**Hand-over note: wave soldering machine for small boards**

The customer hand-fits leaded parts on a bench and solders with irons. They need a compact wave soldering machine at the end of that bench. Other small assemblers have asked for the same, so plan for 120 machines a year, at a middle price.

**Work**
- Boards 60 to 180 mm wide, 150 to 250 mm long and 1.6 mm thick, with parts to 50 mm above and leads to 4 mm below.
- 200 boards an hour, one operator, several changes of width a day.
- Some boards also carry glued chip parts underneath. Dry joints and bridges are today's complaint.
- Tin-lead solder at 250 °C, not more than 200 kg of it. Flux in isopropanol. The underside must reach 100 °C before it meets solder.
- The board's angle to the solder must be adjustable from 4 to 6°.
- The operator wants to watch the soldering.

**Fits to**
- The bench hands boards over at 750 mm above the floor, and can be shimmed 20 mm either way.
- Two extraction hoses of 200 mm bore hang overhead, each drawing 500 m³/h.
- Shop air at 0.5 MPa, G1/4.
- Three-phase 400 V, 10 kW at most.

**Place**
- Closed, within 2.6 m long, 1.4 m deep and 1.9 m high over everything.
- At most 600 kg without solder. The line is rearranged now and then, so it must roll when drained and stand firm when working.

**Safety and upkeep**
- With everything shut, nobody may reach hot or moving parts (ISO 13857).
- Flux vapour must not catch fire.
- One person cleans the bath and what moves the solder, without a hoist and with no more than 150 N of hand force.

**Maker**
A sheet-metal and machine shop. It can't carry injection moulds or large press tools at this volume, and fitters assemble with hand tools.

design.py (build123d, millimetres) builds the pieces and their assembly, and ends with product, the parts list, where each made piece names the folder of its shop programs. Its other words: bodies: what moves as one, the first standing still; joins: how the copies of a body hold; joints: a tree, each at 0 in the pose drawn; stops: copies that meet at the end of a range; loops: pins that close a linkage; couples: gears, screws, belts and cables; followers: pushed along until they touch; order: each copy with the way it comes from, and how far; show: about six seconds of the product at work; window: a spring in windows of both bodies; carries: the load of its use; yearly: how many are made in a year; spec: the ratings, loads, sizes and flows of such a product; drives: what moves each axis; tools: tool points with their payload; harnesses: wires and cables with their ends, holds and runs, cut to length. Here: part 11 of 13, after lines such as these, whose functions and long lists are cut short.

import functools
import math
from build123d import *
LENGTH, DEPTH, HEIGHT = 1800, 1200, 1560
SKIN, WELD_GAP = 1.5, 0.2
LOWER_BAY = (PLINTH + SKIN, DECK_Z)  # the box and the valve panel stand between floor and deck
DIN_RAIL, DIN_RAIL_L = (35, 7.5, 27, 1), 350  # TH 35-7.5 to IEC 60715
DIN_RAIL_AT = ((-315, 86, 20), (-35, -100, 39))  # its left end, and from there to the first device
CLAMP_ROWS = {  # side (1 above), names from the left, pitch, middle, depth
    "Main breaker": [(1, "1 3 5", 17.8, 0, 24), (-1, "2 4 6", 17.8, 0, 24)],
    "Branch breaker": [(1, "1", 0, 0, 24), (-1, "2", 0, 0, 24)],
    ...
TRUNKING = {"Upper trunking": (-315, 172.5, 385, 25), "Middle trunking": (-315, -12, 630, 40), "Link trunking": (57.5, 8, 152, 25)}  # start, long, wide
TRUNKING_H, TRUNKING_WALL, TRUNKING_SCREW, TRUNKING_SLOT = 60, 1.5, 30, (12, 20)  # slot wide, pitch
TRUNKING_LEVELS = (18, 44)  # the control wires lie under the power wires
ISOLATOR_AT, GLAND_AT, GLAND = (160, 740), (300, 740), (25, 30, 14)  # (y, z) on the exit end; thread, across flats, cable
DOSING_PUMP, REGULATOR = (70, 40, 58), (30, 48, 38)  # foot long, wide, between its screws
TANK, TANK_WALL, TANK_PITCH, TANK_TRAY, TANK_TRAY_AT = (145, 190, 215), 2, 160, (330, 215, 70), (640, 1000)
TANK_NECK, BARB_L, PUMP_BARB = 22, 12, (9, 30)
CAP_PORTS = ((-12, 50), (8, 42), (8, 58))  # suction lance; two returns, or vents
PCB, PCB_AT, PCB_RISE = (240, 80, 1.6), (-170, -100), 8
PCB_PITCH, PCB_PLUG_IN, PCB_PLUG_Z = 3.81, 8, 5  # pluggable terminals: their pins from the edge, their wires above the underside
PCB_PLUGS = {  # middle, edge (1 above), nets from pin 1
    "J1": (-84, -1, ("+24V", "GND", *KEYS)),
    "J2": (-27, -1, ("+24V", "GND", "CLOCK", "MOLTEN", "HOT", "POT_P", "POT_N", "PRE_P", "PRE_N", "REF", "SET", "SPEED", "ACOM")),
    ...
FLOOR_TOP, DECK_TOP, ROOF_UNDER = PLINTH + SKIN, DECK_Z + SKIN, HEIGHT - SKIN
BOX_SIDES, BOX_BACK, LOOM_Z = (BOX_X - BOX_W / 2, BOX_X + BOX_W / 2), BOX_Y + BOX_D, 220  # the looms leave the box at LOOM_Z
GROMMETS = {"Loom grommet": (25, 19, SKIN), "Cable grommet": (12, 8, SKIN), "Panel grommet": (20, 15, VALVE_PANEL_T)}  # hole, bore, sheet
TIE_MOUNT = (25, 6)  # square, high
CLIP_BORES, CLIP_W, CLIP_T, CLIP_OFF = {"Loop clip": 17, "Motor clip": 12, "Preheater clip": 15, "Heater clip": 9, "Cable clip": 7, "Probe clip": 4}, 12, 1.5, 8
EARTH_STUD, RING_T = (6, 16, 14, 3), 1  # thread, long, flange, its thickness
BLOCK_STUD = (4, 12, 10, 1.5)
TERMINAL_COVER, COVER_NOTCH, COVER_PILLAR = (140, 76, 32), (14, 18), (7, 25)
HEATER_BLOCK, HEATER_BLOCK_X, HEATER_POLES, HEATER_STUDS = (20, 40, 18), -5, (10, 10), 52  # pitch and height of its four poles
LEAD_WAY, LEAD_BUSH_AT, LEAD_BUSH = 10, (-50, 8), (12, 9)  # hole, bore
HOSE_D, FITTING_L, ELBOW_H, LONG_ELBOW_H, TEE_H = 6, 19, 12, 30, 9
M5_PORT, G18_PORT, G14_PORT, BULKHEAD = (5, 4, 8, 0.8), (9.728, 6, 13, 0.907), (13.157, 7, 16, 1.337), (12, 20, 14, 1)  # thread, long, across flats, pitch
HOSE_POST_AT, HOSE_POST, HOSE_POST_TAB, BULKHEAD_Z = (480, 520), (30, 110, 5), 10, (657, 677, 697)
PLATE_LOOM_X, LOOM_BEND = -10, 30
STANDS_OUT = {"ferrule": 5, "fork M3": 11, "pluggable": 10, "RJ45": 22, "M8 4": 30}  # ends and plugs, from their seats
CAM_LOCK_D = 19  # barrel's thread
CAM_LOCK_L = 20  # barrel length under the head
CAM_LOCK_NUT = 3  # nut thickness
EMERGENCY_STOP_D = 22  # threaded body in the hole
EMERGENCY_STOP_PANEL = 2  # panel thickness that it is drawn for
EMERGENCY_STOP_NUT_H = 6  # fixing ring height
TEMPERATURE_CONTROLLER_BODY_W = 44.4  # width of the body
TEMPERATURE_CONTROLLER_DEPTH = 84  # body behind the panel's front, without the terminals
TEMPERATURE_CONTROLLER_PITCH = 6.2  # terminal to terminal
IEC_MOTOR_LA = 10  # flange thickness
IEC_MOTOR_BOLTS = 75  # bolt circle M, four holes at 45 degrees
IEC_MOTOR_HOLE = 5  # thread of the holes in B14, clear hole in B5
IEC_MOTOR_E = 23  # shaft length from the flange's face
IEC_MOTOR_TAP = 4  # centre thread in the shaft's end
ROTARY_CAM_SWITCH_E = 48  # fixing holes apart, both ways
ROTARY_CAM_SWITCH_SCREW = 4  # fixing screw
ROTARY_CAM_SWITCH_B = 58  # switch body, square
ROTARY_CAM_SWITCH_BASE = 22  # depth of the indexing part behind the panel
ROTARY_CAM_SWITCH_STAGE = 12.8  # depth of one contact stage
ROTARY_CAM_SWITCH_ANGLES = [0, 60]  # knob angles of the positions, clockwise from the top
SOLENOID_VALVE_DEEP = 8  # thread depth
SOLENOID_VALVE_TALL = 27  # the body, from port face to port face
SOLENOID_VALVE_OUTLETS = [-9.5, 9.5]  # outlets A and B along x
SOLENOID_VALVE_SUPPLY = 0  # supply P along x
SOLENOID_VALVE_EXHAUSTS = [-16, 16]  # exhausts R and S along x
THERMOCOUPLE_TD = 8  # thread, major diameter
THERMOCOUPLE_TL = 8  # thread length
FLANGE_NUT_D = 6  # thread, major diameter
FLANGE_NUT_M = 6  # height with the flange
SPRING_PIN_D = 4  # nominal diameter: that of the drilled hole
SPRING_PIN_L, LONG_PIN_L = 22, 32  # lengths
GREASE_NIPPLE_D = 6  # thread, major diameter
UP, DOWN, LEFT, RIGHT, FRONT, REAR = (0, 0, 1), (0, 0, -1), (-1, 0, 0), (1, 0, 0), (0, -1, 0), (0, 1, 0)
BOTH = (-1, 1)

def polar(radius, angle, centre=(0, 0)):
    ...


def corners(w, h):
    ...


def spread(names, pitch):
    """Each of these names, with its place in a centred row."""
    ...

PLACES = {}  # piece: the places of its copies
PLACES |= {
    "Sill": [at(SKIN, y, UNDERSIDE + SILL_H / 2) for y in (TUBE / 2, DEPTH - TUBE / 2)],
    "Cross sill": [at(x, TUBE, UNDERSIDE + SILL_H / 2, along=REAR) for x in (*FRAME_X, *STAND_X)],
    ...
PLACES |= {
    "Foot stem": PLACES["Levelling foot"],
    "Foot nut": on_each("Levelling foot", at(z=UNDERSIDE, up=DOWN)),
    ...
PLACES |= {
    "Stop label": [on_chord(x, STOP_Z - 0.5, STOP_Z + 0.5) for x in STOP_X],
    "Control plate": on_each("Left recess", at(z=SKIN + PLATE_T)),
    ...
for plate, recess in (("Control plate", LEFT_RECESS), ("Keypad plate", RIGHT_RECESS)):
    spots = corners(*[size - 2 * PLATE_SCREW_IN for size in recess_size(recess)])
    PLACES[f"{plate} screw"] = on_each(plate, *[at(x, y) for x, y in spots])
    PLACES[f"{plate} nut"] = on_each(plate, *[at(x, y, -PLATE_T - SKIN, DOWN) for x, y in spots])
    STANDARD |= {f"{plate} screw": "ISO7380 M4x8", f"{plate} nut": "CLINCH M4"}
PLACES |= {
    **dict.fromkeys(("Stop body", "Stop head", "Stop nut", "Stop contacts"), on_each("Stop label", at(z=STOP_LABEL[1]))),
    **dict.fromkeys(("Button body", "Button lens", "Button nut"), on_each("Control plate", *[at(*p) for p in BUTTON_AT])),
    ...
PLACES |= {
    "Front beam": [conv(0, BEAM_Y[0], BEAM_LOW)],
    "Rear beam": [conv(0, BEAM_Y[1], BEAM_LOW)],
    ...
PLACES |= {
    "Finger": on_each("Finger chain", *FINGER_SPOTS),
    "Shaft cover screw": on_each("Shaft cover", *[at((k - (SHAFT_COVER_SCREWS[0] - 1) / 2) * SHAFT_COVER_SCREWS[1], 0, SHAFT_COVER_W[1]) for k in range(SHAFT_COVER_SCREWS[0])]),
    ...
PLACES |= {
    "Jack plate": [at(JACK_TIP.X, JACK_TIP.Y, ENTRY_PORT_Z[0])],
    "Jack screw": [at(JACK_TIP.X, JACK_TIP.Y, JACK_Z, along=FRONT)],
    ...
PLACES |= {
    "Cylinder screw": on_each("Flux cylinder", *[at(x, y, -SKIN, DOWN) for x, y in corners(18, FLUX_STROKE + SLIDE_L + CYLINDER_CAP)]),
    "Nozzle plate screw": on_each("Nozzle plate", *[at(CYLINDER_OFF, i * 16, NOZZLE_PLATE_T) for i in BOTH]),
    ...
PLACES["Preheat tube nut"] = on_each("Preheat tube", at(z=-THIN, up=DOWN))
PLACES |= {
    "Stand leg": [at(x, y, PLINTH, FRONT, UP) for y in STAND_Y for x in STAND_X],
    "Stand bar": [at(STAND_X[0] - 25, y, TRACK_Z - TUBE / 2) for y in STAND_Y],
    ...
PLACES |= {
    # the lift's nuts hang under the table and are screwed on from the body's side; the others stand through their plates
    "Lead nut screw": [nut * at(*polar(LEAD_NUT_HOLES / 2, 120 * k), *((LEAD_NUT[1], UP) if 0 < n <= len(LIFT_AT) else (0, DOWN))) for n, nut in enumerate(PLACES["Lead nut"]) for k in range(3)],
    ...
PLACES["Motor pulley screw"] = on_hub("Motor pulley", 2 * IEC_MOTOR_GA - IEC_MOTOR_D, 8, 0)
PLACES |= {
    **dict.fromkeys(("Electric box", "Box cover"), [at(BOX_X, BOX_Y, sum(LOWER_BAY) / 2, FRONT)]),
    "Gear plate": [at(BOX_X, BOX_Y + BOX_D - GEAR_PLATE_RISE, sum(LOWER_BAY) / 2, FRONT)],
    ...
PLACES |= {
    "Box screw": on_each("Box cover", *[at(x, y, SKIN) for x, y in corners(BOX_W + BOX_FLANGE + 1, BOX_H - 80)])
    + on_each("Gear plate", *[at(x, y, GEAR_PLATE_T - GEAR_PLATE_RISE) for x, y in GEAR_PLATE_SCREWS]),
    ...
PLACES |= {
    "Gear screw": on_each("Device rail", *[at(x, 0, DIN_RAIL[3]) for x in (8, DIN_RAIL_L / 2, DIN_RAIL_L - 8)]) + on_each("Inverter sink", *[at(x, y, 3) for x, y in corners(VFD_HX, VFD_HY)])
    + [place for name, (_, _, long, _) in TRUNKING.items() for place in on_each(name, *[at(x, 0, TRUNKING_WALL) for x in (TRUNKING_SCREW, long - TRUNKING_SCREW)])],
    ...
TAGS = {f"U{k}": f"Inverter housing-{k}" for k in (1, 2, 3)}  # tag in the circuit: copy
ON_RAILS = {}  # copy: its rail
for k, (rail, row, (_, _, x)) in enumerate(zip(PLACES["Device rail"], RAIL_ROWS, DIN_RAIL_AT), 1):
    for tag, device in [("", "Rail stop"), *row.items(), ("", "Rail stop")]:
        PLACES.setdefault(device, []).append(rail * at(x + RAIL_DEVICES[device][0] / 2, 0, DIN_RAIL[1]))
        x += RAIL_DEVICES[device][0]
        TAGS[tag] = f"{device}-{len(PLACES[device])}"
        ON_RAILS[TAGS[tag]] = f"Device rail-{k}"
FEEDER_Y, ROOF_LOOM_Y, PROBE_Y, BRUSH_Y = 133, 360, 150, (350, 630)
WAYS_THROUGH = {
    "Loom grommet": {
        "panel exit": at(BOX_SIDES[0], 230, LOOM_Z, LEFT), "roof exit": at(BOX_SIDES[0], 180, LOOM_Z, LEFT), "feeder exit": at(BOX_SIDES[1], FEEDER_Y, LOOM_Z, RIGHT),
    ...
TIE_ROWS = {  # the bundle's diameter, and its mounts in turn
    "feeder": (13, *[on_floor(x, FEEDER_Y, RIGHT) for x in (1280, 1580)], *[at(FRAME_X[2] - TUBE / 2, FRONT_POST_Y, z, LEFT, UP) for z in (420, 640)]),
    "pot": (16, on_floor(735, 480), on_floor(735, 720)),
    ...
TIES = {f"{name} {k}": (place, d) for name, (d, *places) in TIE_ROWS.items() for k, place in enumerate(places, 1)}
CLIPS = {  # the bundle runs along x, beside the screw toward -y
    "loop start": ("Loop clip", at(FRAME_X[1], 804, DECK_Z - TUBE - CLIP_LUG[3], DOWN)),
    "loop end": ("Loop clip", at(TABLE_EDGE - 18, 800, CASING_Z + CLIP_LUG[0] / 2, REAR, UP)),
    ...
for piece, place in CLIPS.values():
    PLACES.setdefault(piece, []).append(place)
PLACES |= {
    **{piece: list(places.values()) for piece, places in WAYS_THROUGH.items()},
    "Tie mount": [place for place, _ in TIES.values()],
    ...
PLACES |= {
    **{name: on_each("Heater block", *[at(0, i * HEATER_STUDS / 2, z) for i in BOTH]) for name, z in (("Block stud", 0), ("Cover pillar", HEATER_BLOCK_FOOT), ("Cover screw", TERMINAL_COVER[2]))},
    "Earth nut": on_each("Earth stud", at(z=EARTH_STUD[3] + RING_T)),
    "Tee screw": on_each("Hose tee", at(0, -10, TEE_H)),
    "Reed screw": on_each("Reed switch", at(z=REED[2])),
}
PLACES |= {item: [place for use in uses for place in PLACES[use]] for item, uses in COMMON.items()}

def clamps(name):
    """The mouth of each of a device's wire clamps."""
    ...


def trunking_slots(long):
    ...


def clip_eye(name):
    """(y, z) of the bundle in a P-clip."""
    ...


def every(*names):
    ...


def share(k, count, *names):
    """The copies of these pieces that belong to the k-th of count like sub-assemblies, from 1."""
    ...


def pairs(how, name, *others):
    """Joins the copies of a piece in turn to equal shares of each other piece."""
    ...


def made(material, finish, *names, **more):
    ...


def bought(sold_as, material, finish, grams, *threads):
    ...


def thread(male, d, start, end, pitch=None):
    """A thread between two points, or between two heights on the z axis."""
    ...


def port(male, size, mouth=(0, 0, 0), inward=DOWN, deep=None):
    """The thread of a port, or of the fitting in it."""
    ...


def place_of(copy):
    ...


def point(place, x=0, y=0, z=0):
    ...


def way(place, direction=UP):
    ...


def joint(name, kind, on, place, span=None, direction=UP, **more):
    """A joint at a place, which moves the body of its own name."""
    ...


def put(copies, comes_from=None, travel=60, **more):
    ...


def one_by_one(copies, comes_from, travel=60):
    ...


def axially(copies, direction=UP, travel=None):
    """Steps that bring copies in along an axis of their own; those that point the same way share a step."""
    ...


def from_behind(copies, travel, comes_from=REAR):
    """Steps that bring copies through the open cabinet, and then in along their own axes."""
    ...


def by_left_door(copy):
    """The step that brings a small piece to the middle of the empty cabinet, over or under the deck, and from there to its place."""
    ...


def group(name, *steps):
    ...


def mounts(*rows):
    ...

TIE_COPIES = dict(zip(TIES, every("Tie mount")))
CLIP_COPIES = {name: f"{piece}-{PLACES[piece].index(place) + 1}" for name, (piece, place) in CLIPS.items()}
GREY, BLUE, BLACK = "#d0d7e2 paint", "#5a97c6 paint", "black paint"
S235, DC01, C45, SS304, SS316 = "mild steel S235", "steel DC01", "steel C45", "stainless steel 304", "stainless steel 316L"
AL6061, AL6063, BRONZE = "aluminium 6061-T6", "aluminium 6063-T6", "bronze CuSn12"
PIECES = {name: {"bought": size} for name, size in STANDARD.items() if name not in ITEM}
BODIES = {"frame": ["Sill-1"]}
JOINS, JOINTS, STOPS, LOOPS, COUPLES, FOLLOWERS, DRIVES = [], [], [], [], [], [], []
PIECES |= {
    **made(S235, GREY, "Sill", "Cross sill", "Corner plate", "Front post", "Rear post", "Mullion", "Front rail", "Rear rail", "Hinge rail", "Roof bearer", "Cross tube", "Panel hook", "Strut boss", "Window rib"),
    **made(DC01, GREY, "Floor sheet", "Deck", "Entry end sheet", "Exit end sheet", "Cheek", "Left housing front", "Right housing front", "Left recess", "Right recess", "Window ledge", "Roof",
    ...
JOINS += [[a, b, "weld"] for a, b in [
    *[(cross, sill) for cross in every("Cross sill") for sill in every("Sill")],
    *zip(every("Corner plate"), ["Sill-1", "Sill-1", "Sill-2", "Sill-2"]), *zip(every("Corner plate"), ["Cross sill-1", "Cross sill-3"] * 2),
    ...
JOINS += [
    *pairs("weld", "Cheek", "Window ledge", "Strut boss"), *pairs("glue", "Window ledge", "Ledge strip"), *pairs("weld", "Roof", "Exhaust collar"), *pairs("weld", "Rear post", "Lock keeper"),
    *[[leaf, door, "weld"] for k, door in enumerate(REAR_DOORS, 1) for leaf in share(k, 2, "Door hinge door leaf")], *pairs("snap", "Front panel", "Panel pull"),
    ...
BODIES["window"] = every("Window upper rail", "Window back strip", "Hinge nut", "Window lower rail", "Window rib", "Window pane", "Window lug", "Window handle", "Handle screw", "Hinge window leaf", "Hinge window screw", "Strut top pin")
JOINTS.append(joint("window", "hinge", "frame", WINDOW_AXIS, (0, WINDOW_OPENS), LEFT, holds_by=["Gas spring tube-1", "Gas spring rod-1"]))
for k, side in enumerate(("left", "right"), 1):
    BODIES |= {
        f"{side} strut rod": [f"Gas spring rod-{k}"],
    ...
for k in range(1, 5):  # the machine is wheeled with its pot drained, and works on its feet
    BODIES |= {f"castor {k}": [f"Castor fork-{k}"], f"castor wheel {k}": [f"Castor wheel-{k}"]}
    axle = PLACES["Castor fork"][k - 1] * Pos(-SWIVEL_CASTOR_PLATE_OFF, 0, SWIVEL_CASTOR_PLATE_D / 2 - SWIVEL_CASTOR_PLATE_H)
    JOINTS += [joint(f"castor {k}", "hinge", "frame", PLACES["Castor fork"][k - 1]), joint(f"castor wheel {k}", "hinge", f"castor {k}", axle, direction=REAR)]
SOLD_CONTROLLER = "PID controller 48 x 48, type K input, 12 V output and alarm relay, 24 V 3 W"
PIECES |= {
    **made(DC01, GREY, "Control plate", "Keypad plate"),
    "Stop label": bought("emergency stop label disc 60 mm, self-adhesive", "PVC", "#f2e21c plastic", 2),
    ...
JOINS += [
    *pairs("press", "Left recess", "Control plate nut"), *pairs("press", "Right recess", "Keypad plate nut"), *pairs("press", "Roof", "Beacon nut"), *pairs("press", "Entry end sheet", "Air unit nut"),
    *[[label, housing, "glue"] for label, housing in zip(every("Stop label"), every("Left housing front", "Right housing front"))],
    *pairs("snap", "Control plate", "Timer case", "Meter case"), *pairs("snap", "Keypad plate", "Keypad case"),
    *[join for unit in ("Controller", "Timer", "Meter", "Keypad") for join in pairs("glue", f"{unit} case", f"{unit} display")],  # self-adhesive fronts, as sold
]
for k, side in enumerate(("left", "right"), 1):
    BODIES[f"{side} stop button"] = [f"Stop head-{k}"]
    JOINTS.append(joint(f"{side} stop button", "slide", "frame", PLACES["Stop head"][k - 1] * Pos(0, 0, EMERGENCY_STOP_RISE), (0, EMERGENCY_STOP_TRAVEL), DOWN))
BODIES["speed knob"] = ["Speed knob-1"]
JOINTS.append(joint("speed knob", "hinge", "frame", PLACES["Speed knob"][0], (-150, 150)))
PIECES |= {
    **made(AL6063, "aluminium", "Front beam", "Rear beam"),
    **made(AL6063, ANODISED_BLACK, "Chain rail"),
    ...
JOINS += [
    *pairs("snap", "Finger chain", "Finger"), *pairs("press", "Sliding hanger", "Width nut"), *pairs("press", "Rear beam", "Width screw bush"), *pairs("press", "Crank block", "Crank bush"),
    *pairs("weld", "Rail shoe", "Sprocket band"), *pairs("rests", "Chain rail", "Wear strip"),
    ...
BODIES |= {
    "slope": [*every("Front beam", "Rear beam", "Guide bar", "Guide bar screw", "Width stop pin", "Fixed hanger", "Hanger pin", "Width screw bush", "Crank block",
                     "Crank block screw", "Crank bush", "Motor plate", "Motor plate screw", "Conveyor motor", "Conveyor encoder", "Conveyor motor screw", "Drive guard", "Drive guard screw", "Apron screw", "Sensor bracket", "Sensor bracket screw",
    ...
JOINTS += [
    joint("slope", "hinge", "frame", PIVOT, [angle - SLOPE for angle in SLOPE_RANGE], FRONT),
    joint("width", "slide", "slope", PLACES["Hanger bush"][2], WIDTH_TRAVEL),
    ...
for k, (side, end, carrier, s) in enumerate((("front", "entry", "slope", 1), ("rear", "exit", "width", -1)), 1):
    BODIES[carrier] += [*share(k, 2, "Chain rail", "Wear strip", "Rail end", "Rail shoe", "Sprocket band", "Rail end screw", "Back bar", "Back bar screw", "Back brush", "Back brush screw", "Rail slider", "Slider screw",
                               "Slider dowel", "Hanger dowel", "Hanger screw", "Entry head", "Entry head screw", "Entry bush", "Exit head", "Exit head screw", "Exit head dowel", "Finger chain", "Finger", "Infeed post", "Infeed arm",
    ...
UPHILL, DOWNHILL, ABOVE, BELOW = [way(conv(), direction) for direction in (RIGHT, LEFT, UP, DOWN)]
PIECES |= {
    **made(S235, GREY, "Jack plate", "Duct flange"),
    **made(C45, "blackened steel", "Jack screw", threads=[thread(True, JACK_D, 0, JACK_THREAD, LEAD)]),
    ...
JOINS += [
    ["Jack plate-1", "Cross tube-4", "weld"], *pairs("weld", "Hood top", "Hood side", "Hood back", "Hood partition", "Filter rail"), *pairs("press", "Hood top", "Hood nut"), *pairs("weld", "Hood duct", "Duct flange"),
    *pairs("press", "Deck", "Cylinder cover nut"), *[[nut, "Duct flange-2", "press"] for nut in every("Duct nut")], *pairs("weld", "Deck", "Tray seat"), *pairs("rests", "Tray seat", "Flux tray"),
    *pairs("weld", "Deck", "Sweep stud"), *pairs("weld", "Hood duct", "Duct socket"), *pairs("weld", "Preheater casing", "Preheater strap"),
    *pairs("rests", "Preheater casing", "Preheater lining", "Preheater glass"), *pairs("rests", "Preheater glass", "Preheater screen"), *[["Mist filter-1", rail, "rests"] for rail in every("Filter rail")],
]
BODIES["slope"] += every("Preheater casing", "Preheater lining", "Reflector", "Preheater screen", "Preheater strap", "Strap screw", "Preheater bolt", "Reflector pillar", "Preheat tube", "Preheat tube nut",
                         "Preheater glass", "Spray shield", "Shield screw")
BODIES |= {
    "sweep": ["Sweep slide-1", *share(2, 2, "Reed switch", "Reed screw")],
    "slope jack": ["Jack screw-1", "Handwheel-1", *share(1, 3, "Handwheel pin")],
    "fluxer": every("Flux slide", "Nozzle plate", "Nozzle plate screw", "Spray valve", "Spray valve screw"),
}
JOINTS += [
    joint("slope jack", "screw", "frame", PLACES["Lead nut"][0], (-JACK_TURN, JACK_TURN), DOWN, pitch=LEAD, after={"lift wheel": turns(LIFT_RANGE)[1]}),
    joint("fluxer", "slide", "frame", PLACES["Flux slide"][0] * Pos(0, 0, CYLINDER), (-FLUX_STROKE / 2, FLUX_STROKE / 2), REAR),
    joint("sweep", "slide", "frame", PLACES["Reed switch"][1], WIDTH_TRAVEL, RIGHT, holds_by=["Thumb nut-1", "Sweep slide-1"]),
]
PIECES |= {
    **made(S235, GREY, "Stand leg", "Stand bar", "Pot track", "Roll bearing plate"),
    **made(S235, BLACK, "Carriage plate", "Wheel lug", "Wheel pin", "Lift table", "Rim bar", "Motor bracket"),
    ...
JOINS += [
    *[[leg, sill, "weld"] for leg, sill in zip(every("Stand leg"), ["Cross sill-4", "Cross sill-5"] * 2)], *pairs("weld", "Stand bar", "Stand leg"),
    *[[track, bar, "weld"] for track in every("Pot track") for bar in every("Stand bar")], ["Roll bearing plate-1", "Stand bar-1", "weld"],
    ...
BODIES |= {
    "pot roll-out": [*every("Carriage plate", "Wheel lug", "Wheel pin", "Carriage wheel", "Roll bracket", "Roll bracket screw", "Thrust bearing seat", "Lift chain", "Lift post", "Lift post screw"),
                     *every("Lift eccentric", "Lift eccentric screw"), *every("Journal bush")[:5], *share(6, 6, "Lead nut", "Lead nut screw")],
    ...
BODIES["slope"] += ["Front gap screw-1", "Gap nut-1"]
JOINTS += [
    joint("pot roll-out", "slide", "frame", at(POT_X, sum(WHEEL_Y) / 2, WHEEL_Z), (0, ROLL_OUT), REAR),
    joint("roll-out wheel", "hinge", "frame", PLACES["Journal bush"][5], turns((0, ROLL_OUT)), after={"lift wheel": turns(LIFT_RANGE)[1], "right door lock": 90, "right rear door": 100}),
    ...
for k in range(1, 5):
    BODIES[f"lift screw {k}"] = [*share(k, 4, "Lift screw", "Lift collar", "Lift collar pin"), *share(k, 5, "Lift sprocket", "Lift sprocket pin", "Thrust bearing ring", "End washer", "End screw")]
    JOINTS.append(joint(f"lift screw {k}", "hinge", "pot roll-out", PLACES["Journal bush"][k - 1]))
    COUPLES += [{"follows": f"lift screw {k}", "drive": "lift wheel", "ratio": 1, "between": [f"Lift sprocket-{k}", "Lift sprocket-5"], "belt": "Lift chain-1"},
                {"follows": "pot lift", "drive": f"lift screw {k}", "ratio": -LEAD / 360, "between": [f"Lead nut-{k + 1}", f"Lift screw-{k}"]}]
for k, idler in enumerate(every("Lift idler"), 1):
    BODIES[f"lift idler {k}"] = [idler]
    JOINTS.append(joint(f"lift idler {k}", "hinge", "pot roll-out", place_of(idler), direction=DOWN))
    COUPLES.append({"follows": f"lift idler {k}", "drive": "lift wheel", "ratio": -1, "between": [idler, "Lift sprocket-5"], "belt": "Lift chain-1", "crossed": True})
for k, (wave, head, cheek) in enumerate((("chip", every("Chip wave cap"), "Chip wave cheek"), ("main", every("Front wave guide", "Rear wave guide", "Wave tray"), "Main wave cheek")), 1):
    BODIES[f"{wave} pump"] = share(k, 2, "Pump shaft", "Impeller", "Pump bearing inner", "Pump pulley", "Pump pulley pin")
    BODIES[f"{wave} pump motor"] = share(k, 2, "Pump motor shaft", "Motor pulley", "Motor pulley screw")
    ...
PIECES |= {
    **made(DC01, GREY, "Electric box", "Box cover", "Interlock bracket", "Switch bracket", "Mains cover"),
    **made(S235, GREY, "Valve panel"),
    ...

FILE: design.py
JOINS += [
    *[[wall, sheet, "weld"] for wall in every("Electric box", "Valve panel") for sheet in every("Floor sheet", "Deck")], ["Interlock bracket-1", "Front rail-1", "weld"],
    *pairs("press", "Electric box", "Box nut"), *pairs("press", "Lamp base", "Lamp nut"), *pairs("rests", "Floor sheet", "Tank tray"), *pairs("rests", "Tank tray", "Tank"),
    *[[bracket, rail, "weld"] for k, rail in enumerate(every("Front rail", "Rear rail"), 1) for bracket in share(k, 2, "Switch bracket")],
    *pairs("snap", "Switch bracket", "Door switch"), *pairs("press", "Tank cap", "Strainer"), *pairs("press", "Preheater casing", "Cutout nut"), *pairs("weld", "Preheater casing", "Thermocouple nut"),
    *pairs("glue", "Lamp base", "Lamp diffuser"),  # sealed with silicone, as sold
    *[[device, rail, "clamp" if device in every("Rail stop") else "snap"] for device, rail in ON_RAILS.items()],
]
BODIES["window"] += ["Interlock magnet-1", *share(2, 2, "Interlock screw")]
BODIES["pot lift"].append("Thermocouple-1")
BODIES["slope"] += ["Thermocouple-2", *every("Thermocouple nut", "Thermal cutout", "Cutout screw", "Cutout nut")]
BODIES["isolator"] = ["Isolator knob-1"]
JOINTS.append(joint("isolator", "hinge", "frame", PLACES["Isolator knob"][0], ROTARY_CAM_SWITCH_ANGLES, DOWN))
WELD_BOXES = [
    group("electric box", put("Electric box-1"), *axially(every("Box nut"))), put("@electric box", UP, 1400), put(every("Valve panel", "Interlock bracket"), UP, 1400),
    put(share(1, 2, "Switch bracket"), FRONT), put(share(2, 2, "Switch bracket"), REAR),
]

FIT_ELECTRICS = [
    group("gear plate", put("Gear plate-1"), put(every("Device rail", "Inverter sink", "Inverter housing"), FRONT), *one_by_one(every(*TRUNKING), FRONT), *axially(every("Gear screw"), travel=140),
          *one_by_one(every("Rail stop")[::-1], LEFT, 2 * DIN_RAIL_L), *one_by_one([device for device in ON_RAILS if device not in every("Rail stop")], FRONT, 140),
          put(every("Board pillar"), FRONT), put("Control board-1", FRONT, 140), *axially(every("Board screw"), travel=140),
          *one_by_one([f"{name} lid-1" for name in TRUNKING], FRONT, 140)),
    put("@gear plate", FRONT, 400), *axially(share(2, 2, "Box screw"), travel=400),
    put(every("Air valve body", "Air valve ends", "Air valve coil", "Spray regulator", "Dosing pump"), REAR, 300), *axially(every("Air valve screw", "Valve panel screw"), travel=300),
    put(every("Hose tee"), REAR, 300), *axially(every("Tee screw"), travel=300), *from_behind(every("Port fitting", "Port plug", "Silencer"), 10),
    group("tanks", put("Tank tray-1"), put(every("Tank"), UP, 100), *[step for k in (1, 2) for step in (
        group(f"lance {k}", put(f"Tank cap-{k}"), put(f"Strainer-{k}", DOWN)), put(f"@lance {k}", UP, 250))]),
    put("@tanks", path=[[0, 0, 10], [0, 400, 0]]),
    put("Isolator body-1", path=[[-60, 0, 0], [0, -300, 0]]), put(every("Isolator plate", "Isolator knob"), RIGHT), *axially(every("Isolator screw")),
    put("Mains gland-1", RIGHT), put("Gland nut-1", path=[[-60, 0, 0], [0, -300, 0]]),
    put("Interlock switch-1", FRONT, 100), *axially(share(1, 2, "Interlock screw"), travel=100),
    *[put(share(k, 2, "Door switch", "Door switch plunger"), out, 100) for k, out in enumerate((FRONT, REAR), 1)],
    group("lamp", put(every("Lamp base", "Lamp diffuser")), *axially(every("Lamp nut"))), put("@lamp", path=[[0, 0, -100], [-60, 0, 0], [0, -500, 0]]), *axially(every("Lamp screw")),
]

# ---- Product: what holds and ends the wires and hoses ----
def bought_fitting(sold_as, size, grams):
    return bought(sold_as, "brass", "nickel", grams, port(True, size))


PIECES |= {
    **made(S235, BLACK, "Clip lug"),
    **made(S235, GREY, "Hose post", threads=[port(False, BULKHEAD, (0, 0, z - DECK_TOP), REAR, HOSE_POST[2]) for z in BULKHEAD_Z]),
    **made(SS304, "stainless steel", "Terminal cover"),
    **{name: bought(f"open grommet for a hole of {hole}, bore {bore}, sheet {sheet}", "rubber EPDM", "black rubber", hole // 8) for name, (hole, bore, sheet) in GROMMETS.items()},
    **{name: bought(f"P-clip DIN 3016, lined with silicone, for {bore} mm, band {CLIP_W}", "steel", "zinc steel", bore // 2) for name, bore in CLIP_BORES.items()},
    "Tie mount": bought("cable tie mount 25 x 25, acrylic adhesive", "PA6", "white plastic", 2),
    "Earth stud": bought("earthing weld stud M6 x 16 with flange", "steel", "nickel", 6, thread(True, EARTH_STUD[0], EARTH_STUD[3], EARTH_STUD[1])),
    "Block stud": bought("weld stud M4 x 12 with large flange, A2", SS304, "stainless steel", 2, thread(True, BLOCK_STUD[0], BLOCK_STUD[3], BLOCK_STUD[1])),
    "Cover pillar": bought("spacer M4 x 25, female", "steel", "zinc steel", 6, thread(False, 4, 0, COVER_PILLAR[1])),
    "Heater block": bought("porcelain terminal block, 4 poles 6 mm2, 450 V 32 A, 350 C", "alumina", "white plastic", 45),
    "Lead bush": bought(f"steatite lead-in bush for a hole of {LEAD_BUSH[0]}", "alumina", "white plastic", 2),
    "Port fitting": bought_fitting("push-in fitting G1/8 for tube 6", G18_PORT, 9),
    "Bulkhead union": bought_fitting("push-in bulkhead union M12 x 1 for tube 6, EPDM seals", BULKHEAD, 18),
    "Port elbow": bought_fitting("push-in swivel elbow M5 for tube 6, EPDM seals", M5_PORT, 7),
    "Supply elbow": bought_fitting("long push-in swivel elbow G1/4 for tube 6", G14_PORT, 24),
    "Port plug": bought_fitting("blanking plug G1/8", G18_PORT, 6),
    "Silencer": bought_fitting("exhaust throttle with silencer G1/8", G18_PORT, 12),
    "Hose tee": bought("push-in tee for tube 6, with fixing lug, EPDM seals", "PP", "black plastic", 8),
    "Reed switch": bought("reed switch for a cylinder, 24 V 0.1 A, two leads", "PA6", "black plastic", 3),
    "Fan guard": bought("wire finger guard for a fan of 120", "steel", "chrome", 30),
}
TIE_HOSTS = {  # what the mounts of each row are stuck to
    "feeder": 2 * ["Floor sheet-1"] + 2 * ["Front post-3"], "pot": 2 * ["Floor sheet-1"], "preheater": ["Electric box-1"] + 2 * ["Deck-1"], "conveyor": 2 * ["Deck-1"],
    "beam": ["Rear beam-1"], "fan": ["Yoke tube-1"], "probe": 3 * ["Deck-1"] + ["Cheek-1"], "panel": ["Electric box-1"] + 2 * ["Entry end sheet-1"], "plate": 2 * ["Control plate-1"],
    "riser": ["Electric box-1"] + 3 * ["Entry end sheet-1"], "interlock": 3 * ["Front rail-1"], "roof": 3 * ["Roof-1"] + ["Roof bearer-2"] + 3 * ["Roof-1"], "beacon": 2 * ["Roof-1"],
    "keypad": ["Front post-2"] + 3 * ["Front rail-1"] + ["Cheek-2"], "fluxer": ["Electric box-1"] + 3 * ["Deck-1"], "sensor": ["Cross tube-3", "Deck-1"], "reed": ["Deck-1"], "air": 2 * ["Floor sheet-1"],
    "sweep": 2 * ["Deck-1"], "spray": ["Deck-1"], "brush": 2 * ["Cross tube-3"], "cleaner": ["Entry end sheet-1"], "drain": ["Valve panel-1"], "suction": 2 * ["Floor sheet-1"],
    "door": 2 * ["Roof-1"], "box": ["Floor sheet-1"], "encoder": ["Conveyor motor-1"],
}
GROMMET_HOSTS = {"exit": "Electric box-1", "riser": "Deck-1", "inlet": "Entry end sheet-1", "air": "Valve panel-1", "wires": "Valve panel-1"}  # by the last word of its way
JOINS += [
    *[[grommet, GROMMET_HOSTS[name.split()[-1]], "snap"] for piece, ways in WAYS_THROUGH.items() for grommet, name in zip(every(piece), ways)],
    *[[mount, host, "glue"] for row, hosts in TIE_HOSTS.items() for mount, host in zip(mounts(row), hosts)],
    *[[lug, host, "weld"] for lug, host in zip(every("Clip lug"), ("Cross tube-2", "Lift table-1", "Lift table-1"))], ["Hose post-1", "Deck-1", "weld"],
    *[[stud, host, "weld"] for stud, host in zip(every("Earth stud"), ("Casing front-1", "Preheater casing-1", "Yoke tube-1", "Exit end sheet-1", "Exit end sheet-1"))],
    *[[copy, host, how] for k, host in enumerate(("Casing front-1", "Preheater casing-1"), 1) for name, how in (("Block stud", "weld"), ("Lead bush", "glue")) for copy in share(k, 2, name)],
]
TERMINAL_BOX = ("Block stud", "Lead bush", "Heater block", "Cover pillar", "Terminal cover", "Cover screw")
BODIES["pot lift"] += [*share(1, 2, *TERMINAL_BOX), "Earth stud-1", "Earth nut-1", *every("Clip lug")[1:], *list(CLIP_COPIES.values())[1:8], *every("Clip screw")[1:8]]
BODIES["slope"] += [*share(2, 2, *TERMINAL_BOX), *every("Earth stud")[1:3], *every("Earth nut")[1:3], *list(CLIP_COPIES.values())[8:], *every("Clip screw")[8:], "Fan guard-1", *mounts("beam", "fan", "encoder"), *every("Port elbow")[5:7]]
BODIES["width"] += every("Port elbow")[7:]
BODIES["fluxer"] += every("Port elbow")[2:5]
FIT_HOLDERS = [
    *axially(every(*GROMMETS), travel=10), *axially(every("Bulkhead union"), travel=30),
    *[by_left_door(copy) for copy in mounts(*[row for row in TIE_ROWS if row not in ("plate", "beam", "fan", "encoder", "box")])],
    *from_behind(mounts("box"), 45, FRONT),
    *[put(copy, path=[[0, 0, -30], [100, 0, 0], [0, DEPTH, 0]]) for copy in ("Loop clip-1", "Clip screw-1")],
]
FIT_COVERS = [
    put("Box cover-1", path=[[0, -40, 0], [0, 0, 20], [0, -200, 0]]), *axially(share(1, 2, "Box screw"), travel=200),
    *axially(["Terminal cover-1"], DOWN, 40), put("Terminal cover-2", path=[[0, 48, 0], [170 * v for v in UPHILL], [0, DEPTH, 0]]), *axially(every("Cover screw"), travel=40),
    put("Mains cover-1", path=[[-100, 0, 0], [0, 0, -20], [0, -500, 0]]), *axially(every("Mains cover screw")),
]

# ---- Product: the beams' ends and the line shaft's cover ----
PIECES |= {**made("aluminium 5052-H32", "aluminium", "Beam cap"), **made(AL6063, "aluminium", "Shaft cover")}

# ---- Product: catalogue units ----
SOLD_CASTOR, SOLD_LOCK = "swivel castor, top plate 100 x 85, 80 x 30 nylon, 180 kg", f"cam lock 19 x 20, cam 35, set for a door of {SKIN}"
SOLD_STOP, SOLD_FAN = "emergency stop button 22 mm, 40 mm head, twist release, 2 NC", "axial fan 120 x 38 with shaded-pole motor, 230 V 20 W, 160 m3/h"
SOLD_SENSOR, SOLD_PUMP_MOTOR = "photoelectric sensor 10.8 x 31 x 20, diffuse, 300 mm, PNP 24 V", "IEC induction motor 63 B14, 0.18 kW, 1350 rpm, 230/400 V"
SOLD_INVERTER, SOLD_ISOLATOR = "frequency inverter 0.37 kW, 230 V, 2.4 A, pulse input, 72 x 143 x 122", f"main switch 32 A, 4-pole, plate 64 x 64, for a panel of {SKIN}"
SOLD_AIR_VALVE = "pneumatic solenoid valve 5/2, G1/8, 24 V DC"
VALVE_PORTS = [(x, 1) for x in SOLENOID_VALVE_OUTLETS] + [(x, -1) for x in (SOLENOID_VALVE_SUPPLY, *SOLENOID_VALVE_EXHAUSTS)]
PIECES |= {
    **{name: bought(f"slotted spring pin ISO 8752 {SPRING_PIN_D} x {long}, heavy duty, 11.24 kN", "spring steel", "blackened steel", round(0.06 * long, 1))
       for name, long in (("Spring pin", SPRING_PIN_L), ("Long spring pin", LONG_PIN_L))},
    "Grease nipple": bought("grease nipple M6, DIN 71412 A, straight", "steel", "zinc steel", 3, thread(True, GREASE_NIPPLE_D, -5.5, 0)),
    "Earth nut": bought("serrated flange nut M6, class 8, zinc plated, DIN 6923", "steel", "zinc steel", 4, thread(False, FLANGE_NUT_D, 0, FLANGE_NUT_M)),
    "Castor plate": bought(SOLD_CASTOR, "steel", "zinc steel", 295),
    "Castor fork": bought(SOLD_CASTOR, "steel", "blackened steel", 256),
    "Castor wheel": bought(SOLD_CASTOR, "PA6", "black plastic", 101),
    "Lock barrel": bought(SOLD_LOCK, "zinc", "chrome", 21, thread(True, CAM_LOCK_D, 0, -CAM_LOCK_L, 1)),
    "Lock cam": bought(SOLD_LOCK, "steel", "zinc steel", 26),
    "Lock nut": bought(SOLD_LOCK, "steel", "zinc steel", 3, thread(False, CAM_LOCK_D, -SKIN, -SKIN - CAM_LOCK_NUT, 1)),
    "Stop body": bought(SOLD_STOP, "PA6", "black plastic", 14, thread(True, EMERGENCY_STOP_D, -13, -0.5, 1.5)),
    "Stop head": bought(SOLD_STOP, "PA6", "red plastic", 14),
    "Stop nut": bought(SOLD_STOP, "PA6", "grey plastic", 4, thread(False, EMERGENCY_STOP_D, -EMERGENCY_STOP_PANEL - EMERGENCY_STOP_NUT_H, -EMERGENCY_STOP_PANEL, 1.5)),
    "Stop contacts": bought(SOLD_STOP, "PA6", "grey plastic", 28),
    "Controller case": bought(SOLD_CONTROLLER, "ABS", "#1c2430 plastic", 110),
    "Controller terminals": bought(SOLD_CONTROLLER, "steel", "zinc steel", 7),
    "Fan frame": bought(SOLD_FAN, "aluminium", BLACK, 341),
    "Fan rotor": bought(SOLD_FAN, "steel hub with PA6 blades", "dark grey plastic", 209),
    "Fan leads": bought(SOLD_FAN, "copper wire in PVC", "black plastic", 0.3),
    "Board sensor": bought(SOLD_SENSOR, "ABS", "dark grey plastic", 12),
    "Board sensor lens": bought(SOLD_SENSOR, "acrylic", "red plastic", 1),
    "Pump motor": bought(SOLD_PUMP_MOTOR, "aluminium", "grey paint", 3784,
                         *[thread(False, IEC_MOTOR_HOLE, (*spot, 0), (*spot, -IEC_MOTOR_LA)) for k in range(4) for spot in [polar(IEC_MOTOR_BOLTS / 2, 45 + 90 * k)]]),
    "Pump motor cowl": bought(SOLD_PUMP_MOTOR, "steel", BLACK, 129),
    "Pump motor shaft": bought(SOLD_PUMP_MOTOR, C45, "steel", 387, thread(False, IEC_MOTOR_TAP, IEC_MOTOR_E, IEC_MOTOR_E - 2 * IEC_MOTOR_TAP)),
    "Inverter sink": bought(SOLD_INVERTER, "aluminium", "aluminium", 450),
    "Inverter housing": bought(SOLD_INVERTER, "PC-ABS V0", "dark grey plastic", 550),
    "Isolator plate": bought(SOLD_ISOLATOR, "ABS", "yellow plastic", 20),
    "Isolator body": bought(SOLD_ISOLATOR, "PA6", "black plastic", 144,
                            *[thread(False, ROTARY_CAM_SWITCH_SCREW, (*spot, -2), (*spot, -14)) for spot in corners(ROTARY_CAM_SWITCH_E, ROTARY_CAM_SWITCH_E)]),
    "Isolator knob": bought(SOLD_ISOLATOR, "PA6", "red plastic", 16),
    "Air valve body": bought(SOLD_AIR_VALVE, "aluminium", "aluminium", 58,
                             *[port(False, G18_PORT, (x, i * SOLENOID_VALVE_TALL / 2, TEE_H), (0, -i, 0), SOLENOID_VALVE_DEEP) for x, i in VALVE_PORTS]),
    "Air valve ends": bought(SOLD_AIR_VALVE, "PA6", "black plastic", 8),
    "Air valve coil": bought(SOLD_AIR_VALVE, "PA6 over copper", "black plastic", 55),
    "Thermocouple": bought("temperature probe K, 3 x 100, M8x1, cable, 900 C", SS316, "stainless steel", 21, thread(True, THERMOCOUPLE_TD, 0, -THERMOCOUPLE_TL, 1)),
}

# ---- Product: harnesses and hoses, all ----
# Supplies
#   3 x 400 V N PE, 14 A a phase, fused 25 A on site: gland, Isolator, feeder, X7 to X9, Q1 (C16).
#   230 V: F1 to F4 (C6). F1 feeds G1; F2 to F4 feed the drives by K2.
#   24 V, 2.3 A of G1's 4: to K3 and, by its fuse of 3 A, to the control board. K3 feeds J3, by a fuse of 1 A.
#   Air 0.5 MPa: the filter-regulator on the entry end.
# Loads
#   Pot, 3 x 1500 W in star: K1, V1. The upper controller works V1 from Thermocouple-1; each plate has its own cut-out.
#   Preheater, 6 x 600 W in star: K1, V2. The lower controller works V2 from Thermocouple-2; the cut-out drops K1.
#   Conveyor 60 W, chip wave and main wave 180 W each: K2, inverters U1 to U3, screened cables. The knob sets U1, which
#   holds the speed by the encoder and shows it on the meter. The keypads set U2 and U3.
#   The board starts no pump until the upper controller says MOLTEN.
#   Cooling fan 20 W: K2, K4.
#   Two air valves and two dosing pumps: J3. Board sensor and two reed switches: J4. Lamp and beacon: J5.
#   The airflow switch in the hood's duct, on J5, lies in the supply of the needle's valve and the flux pump: no exhaust, no spray.
#   Eleven buttons: J1. Controllers, timer, meter and knob: J2.
#   Both stop buttons, the window's interlock and the switches of the front panels and rear doors lie in both loops of K3,
#   which drops K2 and cuts the air valves and dosing pumps. The board then starts nothing until POWER is switched off and on.
# Where two wires share a clamp they have a twin ferrule.
HARNESSES = []


def on_plate(x, y, z):
    return point(PLACES["Gear plate"][0], x, y, z)


def on_controls(x, y, z):
    return point(PLACES["Control plate"][0], x, y, z)


def in_row(names, pitch, x=0, y=0, z=0, along=RIGHT):
    """Pins by name, in a row about a point."""
    return {name: tuple(Vector(x, y, z) + Vector(along) * off) for name, off in spread(names, pitch)}


HOLDS = {
    **{name: {"tie": TIE_COPIES[name], "at": point(place, z=TIE_MOUNT[1] + d / 2), "along": way(place, RIGHT)} for name, (place, d) in TIES.items()},
    **{name: {"by": CLIP_COPIES[name], "at": point(place, 0, *clip_eye(piece)), "along": way(place, RIGHT)} for name, (piece, place) in CLIPS.items()},
    "gland": {"by": "Mains gland-1", "at": point(PLACES["Mains gland"][0], z=20), "along": list(LEFT)},
}
HOLES = {name: point(place) for places in WAYS_THROUGH.values() for name, place in places.items()}


def way_length(spots):
    """Along these points, with the corners rounded and a little slack."""
    legs = [b - a for a, b in zip(spots, spots[1:]) if (b - a).length > 0.1]
    length = sum(leg.length for leg in legs)
    for a, b in zip(legs, legs[1:]):
        half = max(math.radians(a.get_angle(b)) / 2, 1e-6)
        length -= min(2 * LOOM_BEND * math.tan(half), a.length, b.length) * (1 - half / math.tan(half))
    return round(length + 0.004 * max(length - 100, 0), 1)

class Harness:
    """Gathers the ends, holds, runs, wires and cables of one harness."""

    def __init__(self, name, after):
        self.ends, self.holds, self.runs, self.wires, self.cables = {}, {}, [], [], []
        self.spots = HOLES | {name: hold["at"] for name, hold in HOLDS.items()}
        HARNESSES.append({"name": name, "after": after, "ends": self.ends, "holds": self.holds, "runs": self.runs, "wires": self.wires, "cables": self.cables})

    def end(self, name, copy, by, out, where=(0, 0, 0), **more):
        """where is a point, or the pins by name; it and out are in the copy's coordinates."""
        place, pins = place_of(copy), where if isinstance(where, dict) else {"1": where}
        self.spots[name] = point(place, *[sum(values) / len(pins) for values in zip(*pins.values())])
        self.ends[name] = {"on": copy, "by": by, "at": self.spots[name], "out": way(place, out), **more}
        if pins is where:
            self.ends[name]["pins"] = {pin: point(place, *spot) for pin, spot in pins.items()}

    def loose_end(self, name, by, spot, along, **more):
        self.spots[name] = list(spot)
        self.ends[name] = {"by": by, "at": list(spot), "out" if by == "open" else "along": list(along), **more}

    def jacket(self, kind, d, start, end, *cores):
        """A cable between two ends, of which one or both are strips. A core is its net, colour, size, amps and two pins; from a strip it goes on to its pin as a wire."""
        rows, stripped = [], [self.ends.get(name, {}).get("by") == "strip" for name in (start, end)]
        for k, (net, colour, size, amps, *pins) in enumerate(cores, 1 + sum(len(cable["cores"]) for cable in self.cables if stripped[0] and cable["from"] == start)):
            rows.append([net, *[str(k) if bare else self.pin(pin)[1] for bare, pin in zip(stripped, pins)], colour, amps * (net != "PE")])
            for bare, name, pin in zip(stripped, (start, end), pins):
                if bare:
                    self.wire(net, size.format(colour), rows[-1][-1], f"{name}.{k}", pin)
        self.cables.append({"kind": kind, "d": d, "from": start, "to": end, "cores": rows})

    def stud(self, name, k):
        self.end(name, f"Earth stud-{k}", f"ring M{EARTH_STUD[0]}", RIGHT, (0, 0, EARTH_STUD[3]), row=way(PLACES["Earth stud"][k - 1]))

    def pin(self, name):
        """End and pin for "K1.A1" or "J7.HEAT"; "J7.HEAT+" is the pin before that one. Devices and plugs get their ends here."""
        tag, pin = name.split(".")
        if tag in PCB_PLUGS:
            x, edge, nets = PCB_PLUGS[tag]
            self.ends[tag] = {"board": "Control board-1", "ref": tag, "keyed": "coding keys", "fitted_in_place": True}
            self.spots[tag] = point(PLACES["Control board"][0], x, edge * PCB[1] / 2, PCB_PLUG_Z)
            pin = pin if pin.isdigit() else str(nets.index(pin.removesuffix("+")) + (not pin.endswith("+")))
        elif tag in TAGS:
            copy, device = TAGS[tag], TAGS[tag].rpartition("-")[0]
            k, (side, pins, *_) = next((k, row) for k, row in enumerate(CLAMP_ROWS[device]) if pin in row[1].split())
            tag += "abcd"[k]
            self.end(tag, copy, "spring" if tag[0] in "XNE" else "ferrule", (0, side, 0), {clamp: clamps(device)[clamp] for clamp in pins.split()})
        return tag, pin

    def wire(self, net, kind, amps, *pins):
        """A wire from each pin to the next."""
        self.wires += [[net, ".".join(self.pin(a)), ".".join(self.pin(b)), kind, amps] for a, b in zip(pins, pins[1:])]

    def cable(self, kind, d, amps, *cores):
        """A core is its net, its two pins and its colour."""
        rows = [[net, self.pin(a)[1], self.pin(b)[1], colour, 0 if net == "PE" else amps] for net, a, b, colour in cores]
        self.cables.append({"kind": kind, "d": d, "from": self.pin(cores[0][1])[0], "to": self.pin(cores[0][2])[0], "cores": rows})

    def fork(self, name, spot, along):
        self.spots[name] = list(spot)
        self.holds[name] = {"at": list(spot), "along": list(along)}

    def via(self, steps):
        """Steps are ends, holds, holes, points and free lengths. Axes such as "z" or "xy" turn a corner: the run first goes to those coordinates of the next step."""
        via, here = [], None
        for k, step in enumerate(steps):
            if isinstance(step, int):
                via[-1] = step
            elif isinstance(step, str) and step not in self.spots:
                aim = next(self.spots.get(s) if isinstance(s, str) else s for s in steps[k:] if not isinstance(s, str) or s in self.spots)
                corner = [new if axis in step else old for axis, new, old in zip("xyz", aim, here)]
                via += [corner] * (min(math.dist(corner, here), math.dist(corner, aim)) > 0.1)
                here = corner
            elif isinstance(step, str) and step not in HOLES:
                here = self.spots[step]
                via += [step, 0]
                if step in HOLDS:
                    self.holds[step] = HOLDS[step]
            else:
                here = HOLES[step] if isinstance(step, str) else list(step)
                via.append(here)
        return via[:-1]

    def dress(self, *steps, duct=None, **more):
        """Wires that are bent to their way by hand, or laid in a duct."""
        self.runs.append({"via": self.via(steps), **({"in": f"{duct}-1"} if duct else {"dressed": True}), **more})

    def run(self, *steps, **more):
        """Cables and hoses, which spring back: where no free length is given, it is that of the way."""
        via = self.via(steps)
        stops = [k for k, step in enumerate(via) if isinstance(step, str)]
        for a, b in zip(stops, stops[1:]):
            spots = [Vector(spot) for spot in (self.spots[via[a]], *via[a + 2:b], self.spots[via[b]])]
            via[a + 1] = via[a + 1] or way_length([*self.lead_out(via[a], spots[1]), *spots[1:-1], *self.lead_out(via[b], spots[-2])[::-1]])
        self.runs.append({"via": via, **more})

    def lead_out(self, name, toward):
        """Where the free length starts at an end or a hold, and a point straight on from there."""
        spot, words = Vector(self.spots[name]), (HOLDS | self.ends).get(name, {})
        if "along" in words:
            out = Vector(words["along"])
            out *= math.copysign(1, out.dot(toward - spot))
        elif words:
            out = Vector(words.get("out", DOWN))
            spot += out * STANDS_OUT.get(words.get("by", "pluggable"), 0)
        else:
            return [spot]
        return [spot, spot + out * min(LOOM_BEND / 2, (toward - spot).length / 3)]

    def comb(self, trunk, along, taps, duct=None, **more):
        """A trunk that starts with these steps and passes the taps: each is a point, and the branches that leave there."""
        for k, (spot, *branches) in enumerate(taps, 1):
            if k < len(taps) or len(branches) > 1:
                fork = f"fork {len(self.holds) + 1}"
                self.fork(fork, spot, along)
                self.dress(*trunk, fork, duct=duct, **more)
                trunk = [fork]
            else:
                trunk = [*trunk, spot]
            for branch in branches:
                self.dress(*trunk, *branch, **more)

    def lay_in_trunking(self, level):
        """Leads each end on the gear plate through the nearest slot of the trunking before it."""
        link_x, rows = TRUNKING["Link trunking"][0], {}
        for name in self.ends:
            x, y, z = point(PLACES["Gear plate"][0].inverse(), *self.spots[name])
            duct = "Upper trunking" if y > DIN_RAIL_AT[0][1] else "Middle trunking"
            start, middle, long, wide = TRUNKING[duct]
            slot = min((start + off for off in trunking_slots(long) if abs(start + off - link_x) > TRUNKING_SLOT[1]), key=lambda slot: abs(slot - x))
            outside = middle + math.copysign(wide / 2 + 6, y - middle)
            steps = [on_plate(slot, outside, level if z > TRUNKING_H else max(z, TRUNKING_LEVELS[0]))]
            if z > TRUNKING_H or outside - y > LOOM_BEND:
                steps.append(on_plate(x, outside + math.copysign(8, y - middle), z))
            rows.setdefault((duct, 1 if slot > link_x else -1), {}).setdefault(slot, []).append([*steps, name])
        self.fork("link", on_plate(link_x, TRUNKING["Middle trunking"][1], level), UP)
        for (duct, side), slots in rows.items():
            y, order, trunk = TRUNKING[duct][1], sorted(slots, reverse=side < 0), ["link"]
            if duct == "Upper trunking":
                trunk.append(on_plate(link_x, y, level))
            first = len(self.runs)
            self.comb(trunk, (side, 0, 0), [(on_plate(x, y, level), *slots[x]) for x in order], duct)
            if len(trunk) > 1 and abs(order[0] - link_x) < TRUNKING["Link trunking"][2]:
                self.runs[first]["in"] = "Link trunking-1"

    def fitting(self, name, copy, port=0):
        """A hose's end in a push-in fitting or on a barb."""
        ports = {
            "Port fitting": [(UP, (0, 0, FITTING_L))], "Bulkhead union": [(UP, (0, 0, FITTING_L)), (DOWN, (0, 0, -BULKHEAD[1]))],
            "Port elbow": [(RIGHT, (FITTING_L, 0, ELBOW_H))], "Supply elbow": [(RIGHT, (FITTING_L, 0, LONG_ELBOW_H))],
            "Hose tee": [(out, (FITTING_L * out[0], FITTING_L * out[1], TEE_H)) for out in (LEFT, RIGHT, REAR)],
            "Dosing pump": [(FRONT, (i * PUMP_BARB[0], -DOSING_PUMP[1] / 2 - BARB_L, PUMP_BARB[1])) for i in BOTH],
            "Tank cap": [(UP, (*spot, TANK[2] + TANK_NECK + BARB_L)) for spot in CAP_PORTS],
        }
        self.end(name, copy, "fitting", *ports[copy.rpartition("-")[0]][port])

    def hose(self, kind, name, start, end):
        """Its ends are called "name in" and "name out"."""
        self.fitting(f"{name} in", *start)
        self.fitting(f"{name} out", *end)
        self.cables.append({"kind": kind, "d": HOSE_D, "from": f"{name} in", "to": f"{name} out"})


PHASES = (("L1", "brown"), ("L2", "black"), ("L3", "grey"))
MAINS = (*PHASES, ("N", "blue"), ("PE", "green-yellow"))
MOTOR_CORES = (("U", "brown"), ("V", "black"), ("W", "grey"), ("E", "green-yellow"))
MAINS_A, POT_A, PREHEAT_A, INVERTER_A = 14, 6.5, 5.2, 2
BOX_WIRED, MACHINE_WIRED = every("Board screw")[0], "Supply elbow-1"
CORE_COLOURS = "white brown green yellow grey pink blue red black violet grey-pink red-blue white-green".split()  # DIN 47100
PAIR = ("2x0.75 cable", 5.6)
AIR_HOSE, LIQUID_HOSE = "PU hose 6x4", "PE hose 6x4"
UNDER_PLATE = LOOM_Z - sum(LOWER_BAY) / 2  # the looms' height in the gear plate's y


def isolator_pins(side):
    first = -SKIN - ROTARY_CAM_SWITCH_BASE - ROTARY_CAM_SWITCH_STAGE
    return {net: (side * (ROTARY_CAM_SWITCH_B / 2 - 4.5), y, first + z) for (net, _), (y, z) in zip(MAINS, corners(ROTARY_CAM_SWITCH_B / 2, ROTARY_CAM_SWITCH_STAGE))}


def block_pins(side):
    return in_row("L1 L2 L3 N", HEATER_POLES[0], side * HEATER_BLOCK[0] / 2, 0, HEATER_POLES[1], REAR)


def controller_pins(names, side):
    return in_row(names, TEMPERATURE_CONTROLLER_PITCH, side * (TEMPERATURE_CONTROLLER_BODY_W - 9) / 2, 0, 4 - TEMPERATURE_CONTROLLER_DEPTH, REAR)


def motor_cable(loom, inverter, motor, amps):
    loom.cable("4x0.75 screened cable", 6.9, amps, *[("PE" if pin == "E" else f"{inverter}{pin}", f"{inverter}.{pin}", f"{motor}.{k}", colour) for k, (pin, colour) in enumerate(MOTOR_CORES, 1)])


def wire_supply():
    loom, (y, z) = Harness("Supply", MACHINE_WIRED), GLAND_AT
    loom.loose_end("site", "open", (LENGTH + 60, y, z), LEFT)
    loom.loose_end("jacket", "strip", (LENGTH - 15, y, z), LEFT)
    loom.end("isolator", "Isolator body-1", "ferrule", RIGHT, isolator_pins(1))
    loom.stud("earth", 4)
    loom.cable("5x4 rubber cable", GLAND[2], MAINS_A, *[(net, f"site.{k}", f"jacket.{k}", colour) for k, (net, colour) in enumerate(MAINS, 1)])
    for k, (net, colour) in enumerate(MAINS, 1):
        loom.wire(net, f"4 mm2 {colour}", MAINS_A * (net != "PE"), f"jacket.{k}", "earth.1" if net == "PE" else f"isolator.{net}")
    loom.run("site", 40, "gland", 35, "jacket")
    loom.comb(["jacket"], LEFT, [((LENGTH - 50, y, z), [(LENGTH - 36, y - 70, z), "isolator"], [(LENGTH - 55, y - 45, z + 35), (LENGTH - 10, y - 45, z + 40), "earth"])], cover="sleeve")


def wire_feeder():
    loom = Harness("Feeder", MACHINE_WIRED)
    x, y, _ = HOLDS["feeder 4"]["at"]
    loom.end("isolator", "Isolator body-1", "ferrule", LEFT, isolator_pins(-1))
    loom.stud("earth", 5)
    loom.loose_end("top", "strip", (x, 88, ISOLATOR_AT[1]), FRONT)
    loom.loose_end("box", "strip", on_plate(320, UNDER_PLATE, 100), LEFT)
    loom.jacket("5x4 cable", 12.6, "top", "box", *[(net, colour, "4 mm2 {}", MAINS_A, "earth.1" if net == "PE" else f"isolator.{net}", f"{tag}.2")
                                                   for (net, colour), tag in zip(MAINS, ("X7", "X8", "X9", "N0", "E0"))])
    loom.dress("isolator", "top")
    loom.dress("earth", (LENGTH - 10, 78, 780), (LENGTH - 35, 78, 780), (x, 112, 775), (x, 112, ISOLATOR_AT[1]), "top")
    loom.run("top", (x, y + 12, ISOLATOR_AT[1] - 14), "feeder 4", "feeder 3", (x, y + 10, 350), (x - 20, FEEDER_Y - 38, 268), (x - 95, FEEDER_Y - 3, LOOM_Z), "feeder 2", "feeder 1", (920, FEEDER_Y, LOOM_Z), "feeder exit", "box")
    for end in ("X7b", "X8b", "X9b", "N0c", "E0b"):
        loom.dress("box", "xy", end)


def wire_box_power():
    loom = Harness("Box power", BOX_WIRED)
    for k, ((net, colour), top, bottom) in enumerate(zip(PHASES, "135", "246"), 1):
        loom.wire(net, f"4 mm2 {colour}", MAINS_A, f"X{6 + k}.1", f"Q1.{bottom}")
        loom.wire(f"1{net}", f"2.5 mm2 {colour}", POT_A + PREHEAT_A, f"Q1.{top}", f"K1.{top}")
        loom.wire(f"1{net}", f"2.5 mm2 {colour}", INVERTER_A, f"Q1.{top}", f"F{k + 1}.1", *["F1.1"] * (k == 1))
        loom.wire(f"2{net}", f"2.5 mm2 {colour}", POT_A, f"K1.{bottom}", f"V1.{top}")
        loom.wire(f"2{net}", f"2.5 mm2 {colour}", PREHEAT_A, f"K1.{bottom}", f"V2.{top}")
        loom.wire(f"3{net}", f"1.5 mm2 {colour}", INVERTER_A, f"F{k + 1}.2", f"K2.{bottom}")
        loom.wire(f"4{net}", f"1.5 mm2 {colour}", INVERTER_A, f"K2.{top}", f"U{k}.L", *["K4.11"] * (k == 1))
    loom.wire("5L1", "1.5 mm2 brown", 0.5, "F1.2", "G1.L")
    for size, amps, *pins in ((4, POT_A + PREHEAT_A, "N0.1", "N1.1"), (2.5, PREHEAT_A, "N1.3", "N2.1"), (1.5, 0.6, "N2.3", "N3.1"), (1.5, 0.5, "N3.3", "G1.N"), (1.5, INVERTER_A, "N0.3", "U3.N", "U2.N", "U1.N")):
        loom.wire("N", f"{size} mm2 blue", amps, *pins)
    for terminal, device in (("E0", "U3"), ("E1", "U2"), ("E3", "U1"), ("E2", "G1")):  # the rail joins the earth terminals
        loom.wire("PE", "2.5 mm2 green-yellow", 0, f"{terminal}.1", f"{device}.PE")
    loom.lay_in_trunking(TRUNKING_LEVELS[1])


def wire_box_control():
    loom = Harness("Box control", BOX_WIRED)
    loom.wire("+24V_IN", "0.75 mm2 red", 2, "G1.P1", "J6.+24V_IN")
    loom.wire("GND", "0.75 mm2 white", 2, "G1.M1", "J6.GND")
    for net, pins in (
        ("+24V_IN", "G1.P2 K3.A1"), ("+24V_IN", "G1.P2 K3.13"), ("+24V_IN", "G1.P1 K3.23"), ("GND", "G1.M2 K2.A2 K3.A2"), ("DRIVES", "K3.14 K2.A1"), ("SAFE", "K3.24 J7.SAFE"),
        ("S33", "K3.S33 K2.21"), ("S34", "K2.22 K3.S34"), ("S11", "K3.S11 X1.1"), ("S12", "K3.S12 X2.1"), ("S21", "K3.S21 X3.1"), ("S22", "K3.S22 X4.1"),
        ("+24V", "J7.HEAT+ X5.1"), ("CUT_OUT", "X6.1 K1.A1"), ("HEAT", "K1.A2 J7.HEAT"), ("+24V", "J7.FAN+ K4.A1"), ("FAN", "K4.A2 J7.FAN"),
        ("POT_P", "J7.POT_P V1.A1"), ("POT_N", "J7.POT_N V1.A2"), ("PRE_P", "J7.PRE_P V2.A1"), ("PRE_N", "J7.PRE_N V2.A2"),
    ):
        loom.wire(net, "0.75 mm2 blue", 0.2, *pins.split())
    loom.lay_in_trunking(TRUNKING_LEVELS[0])
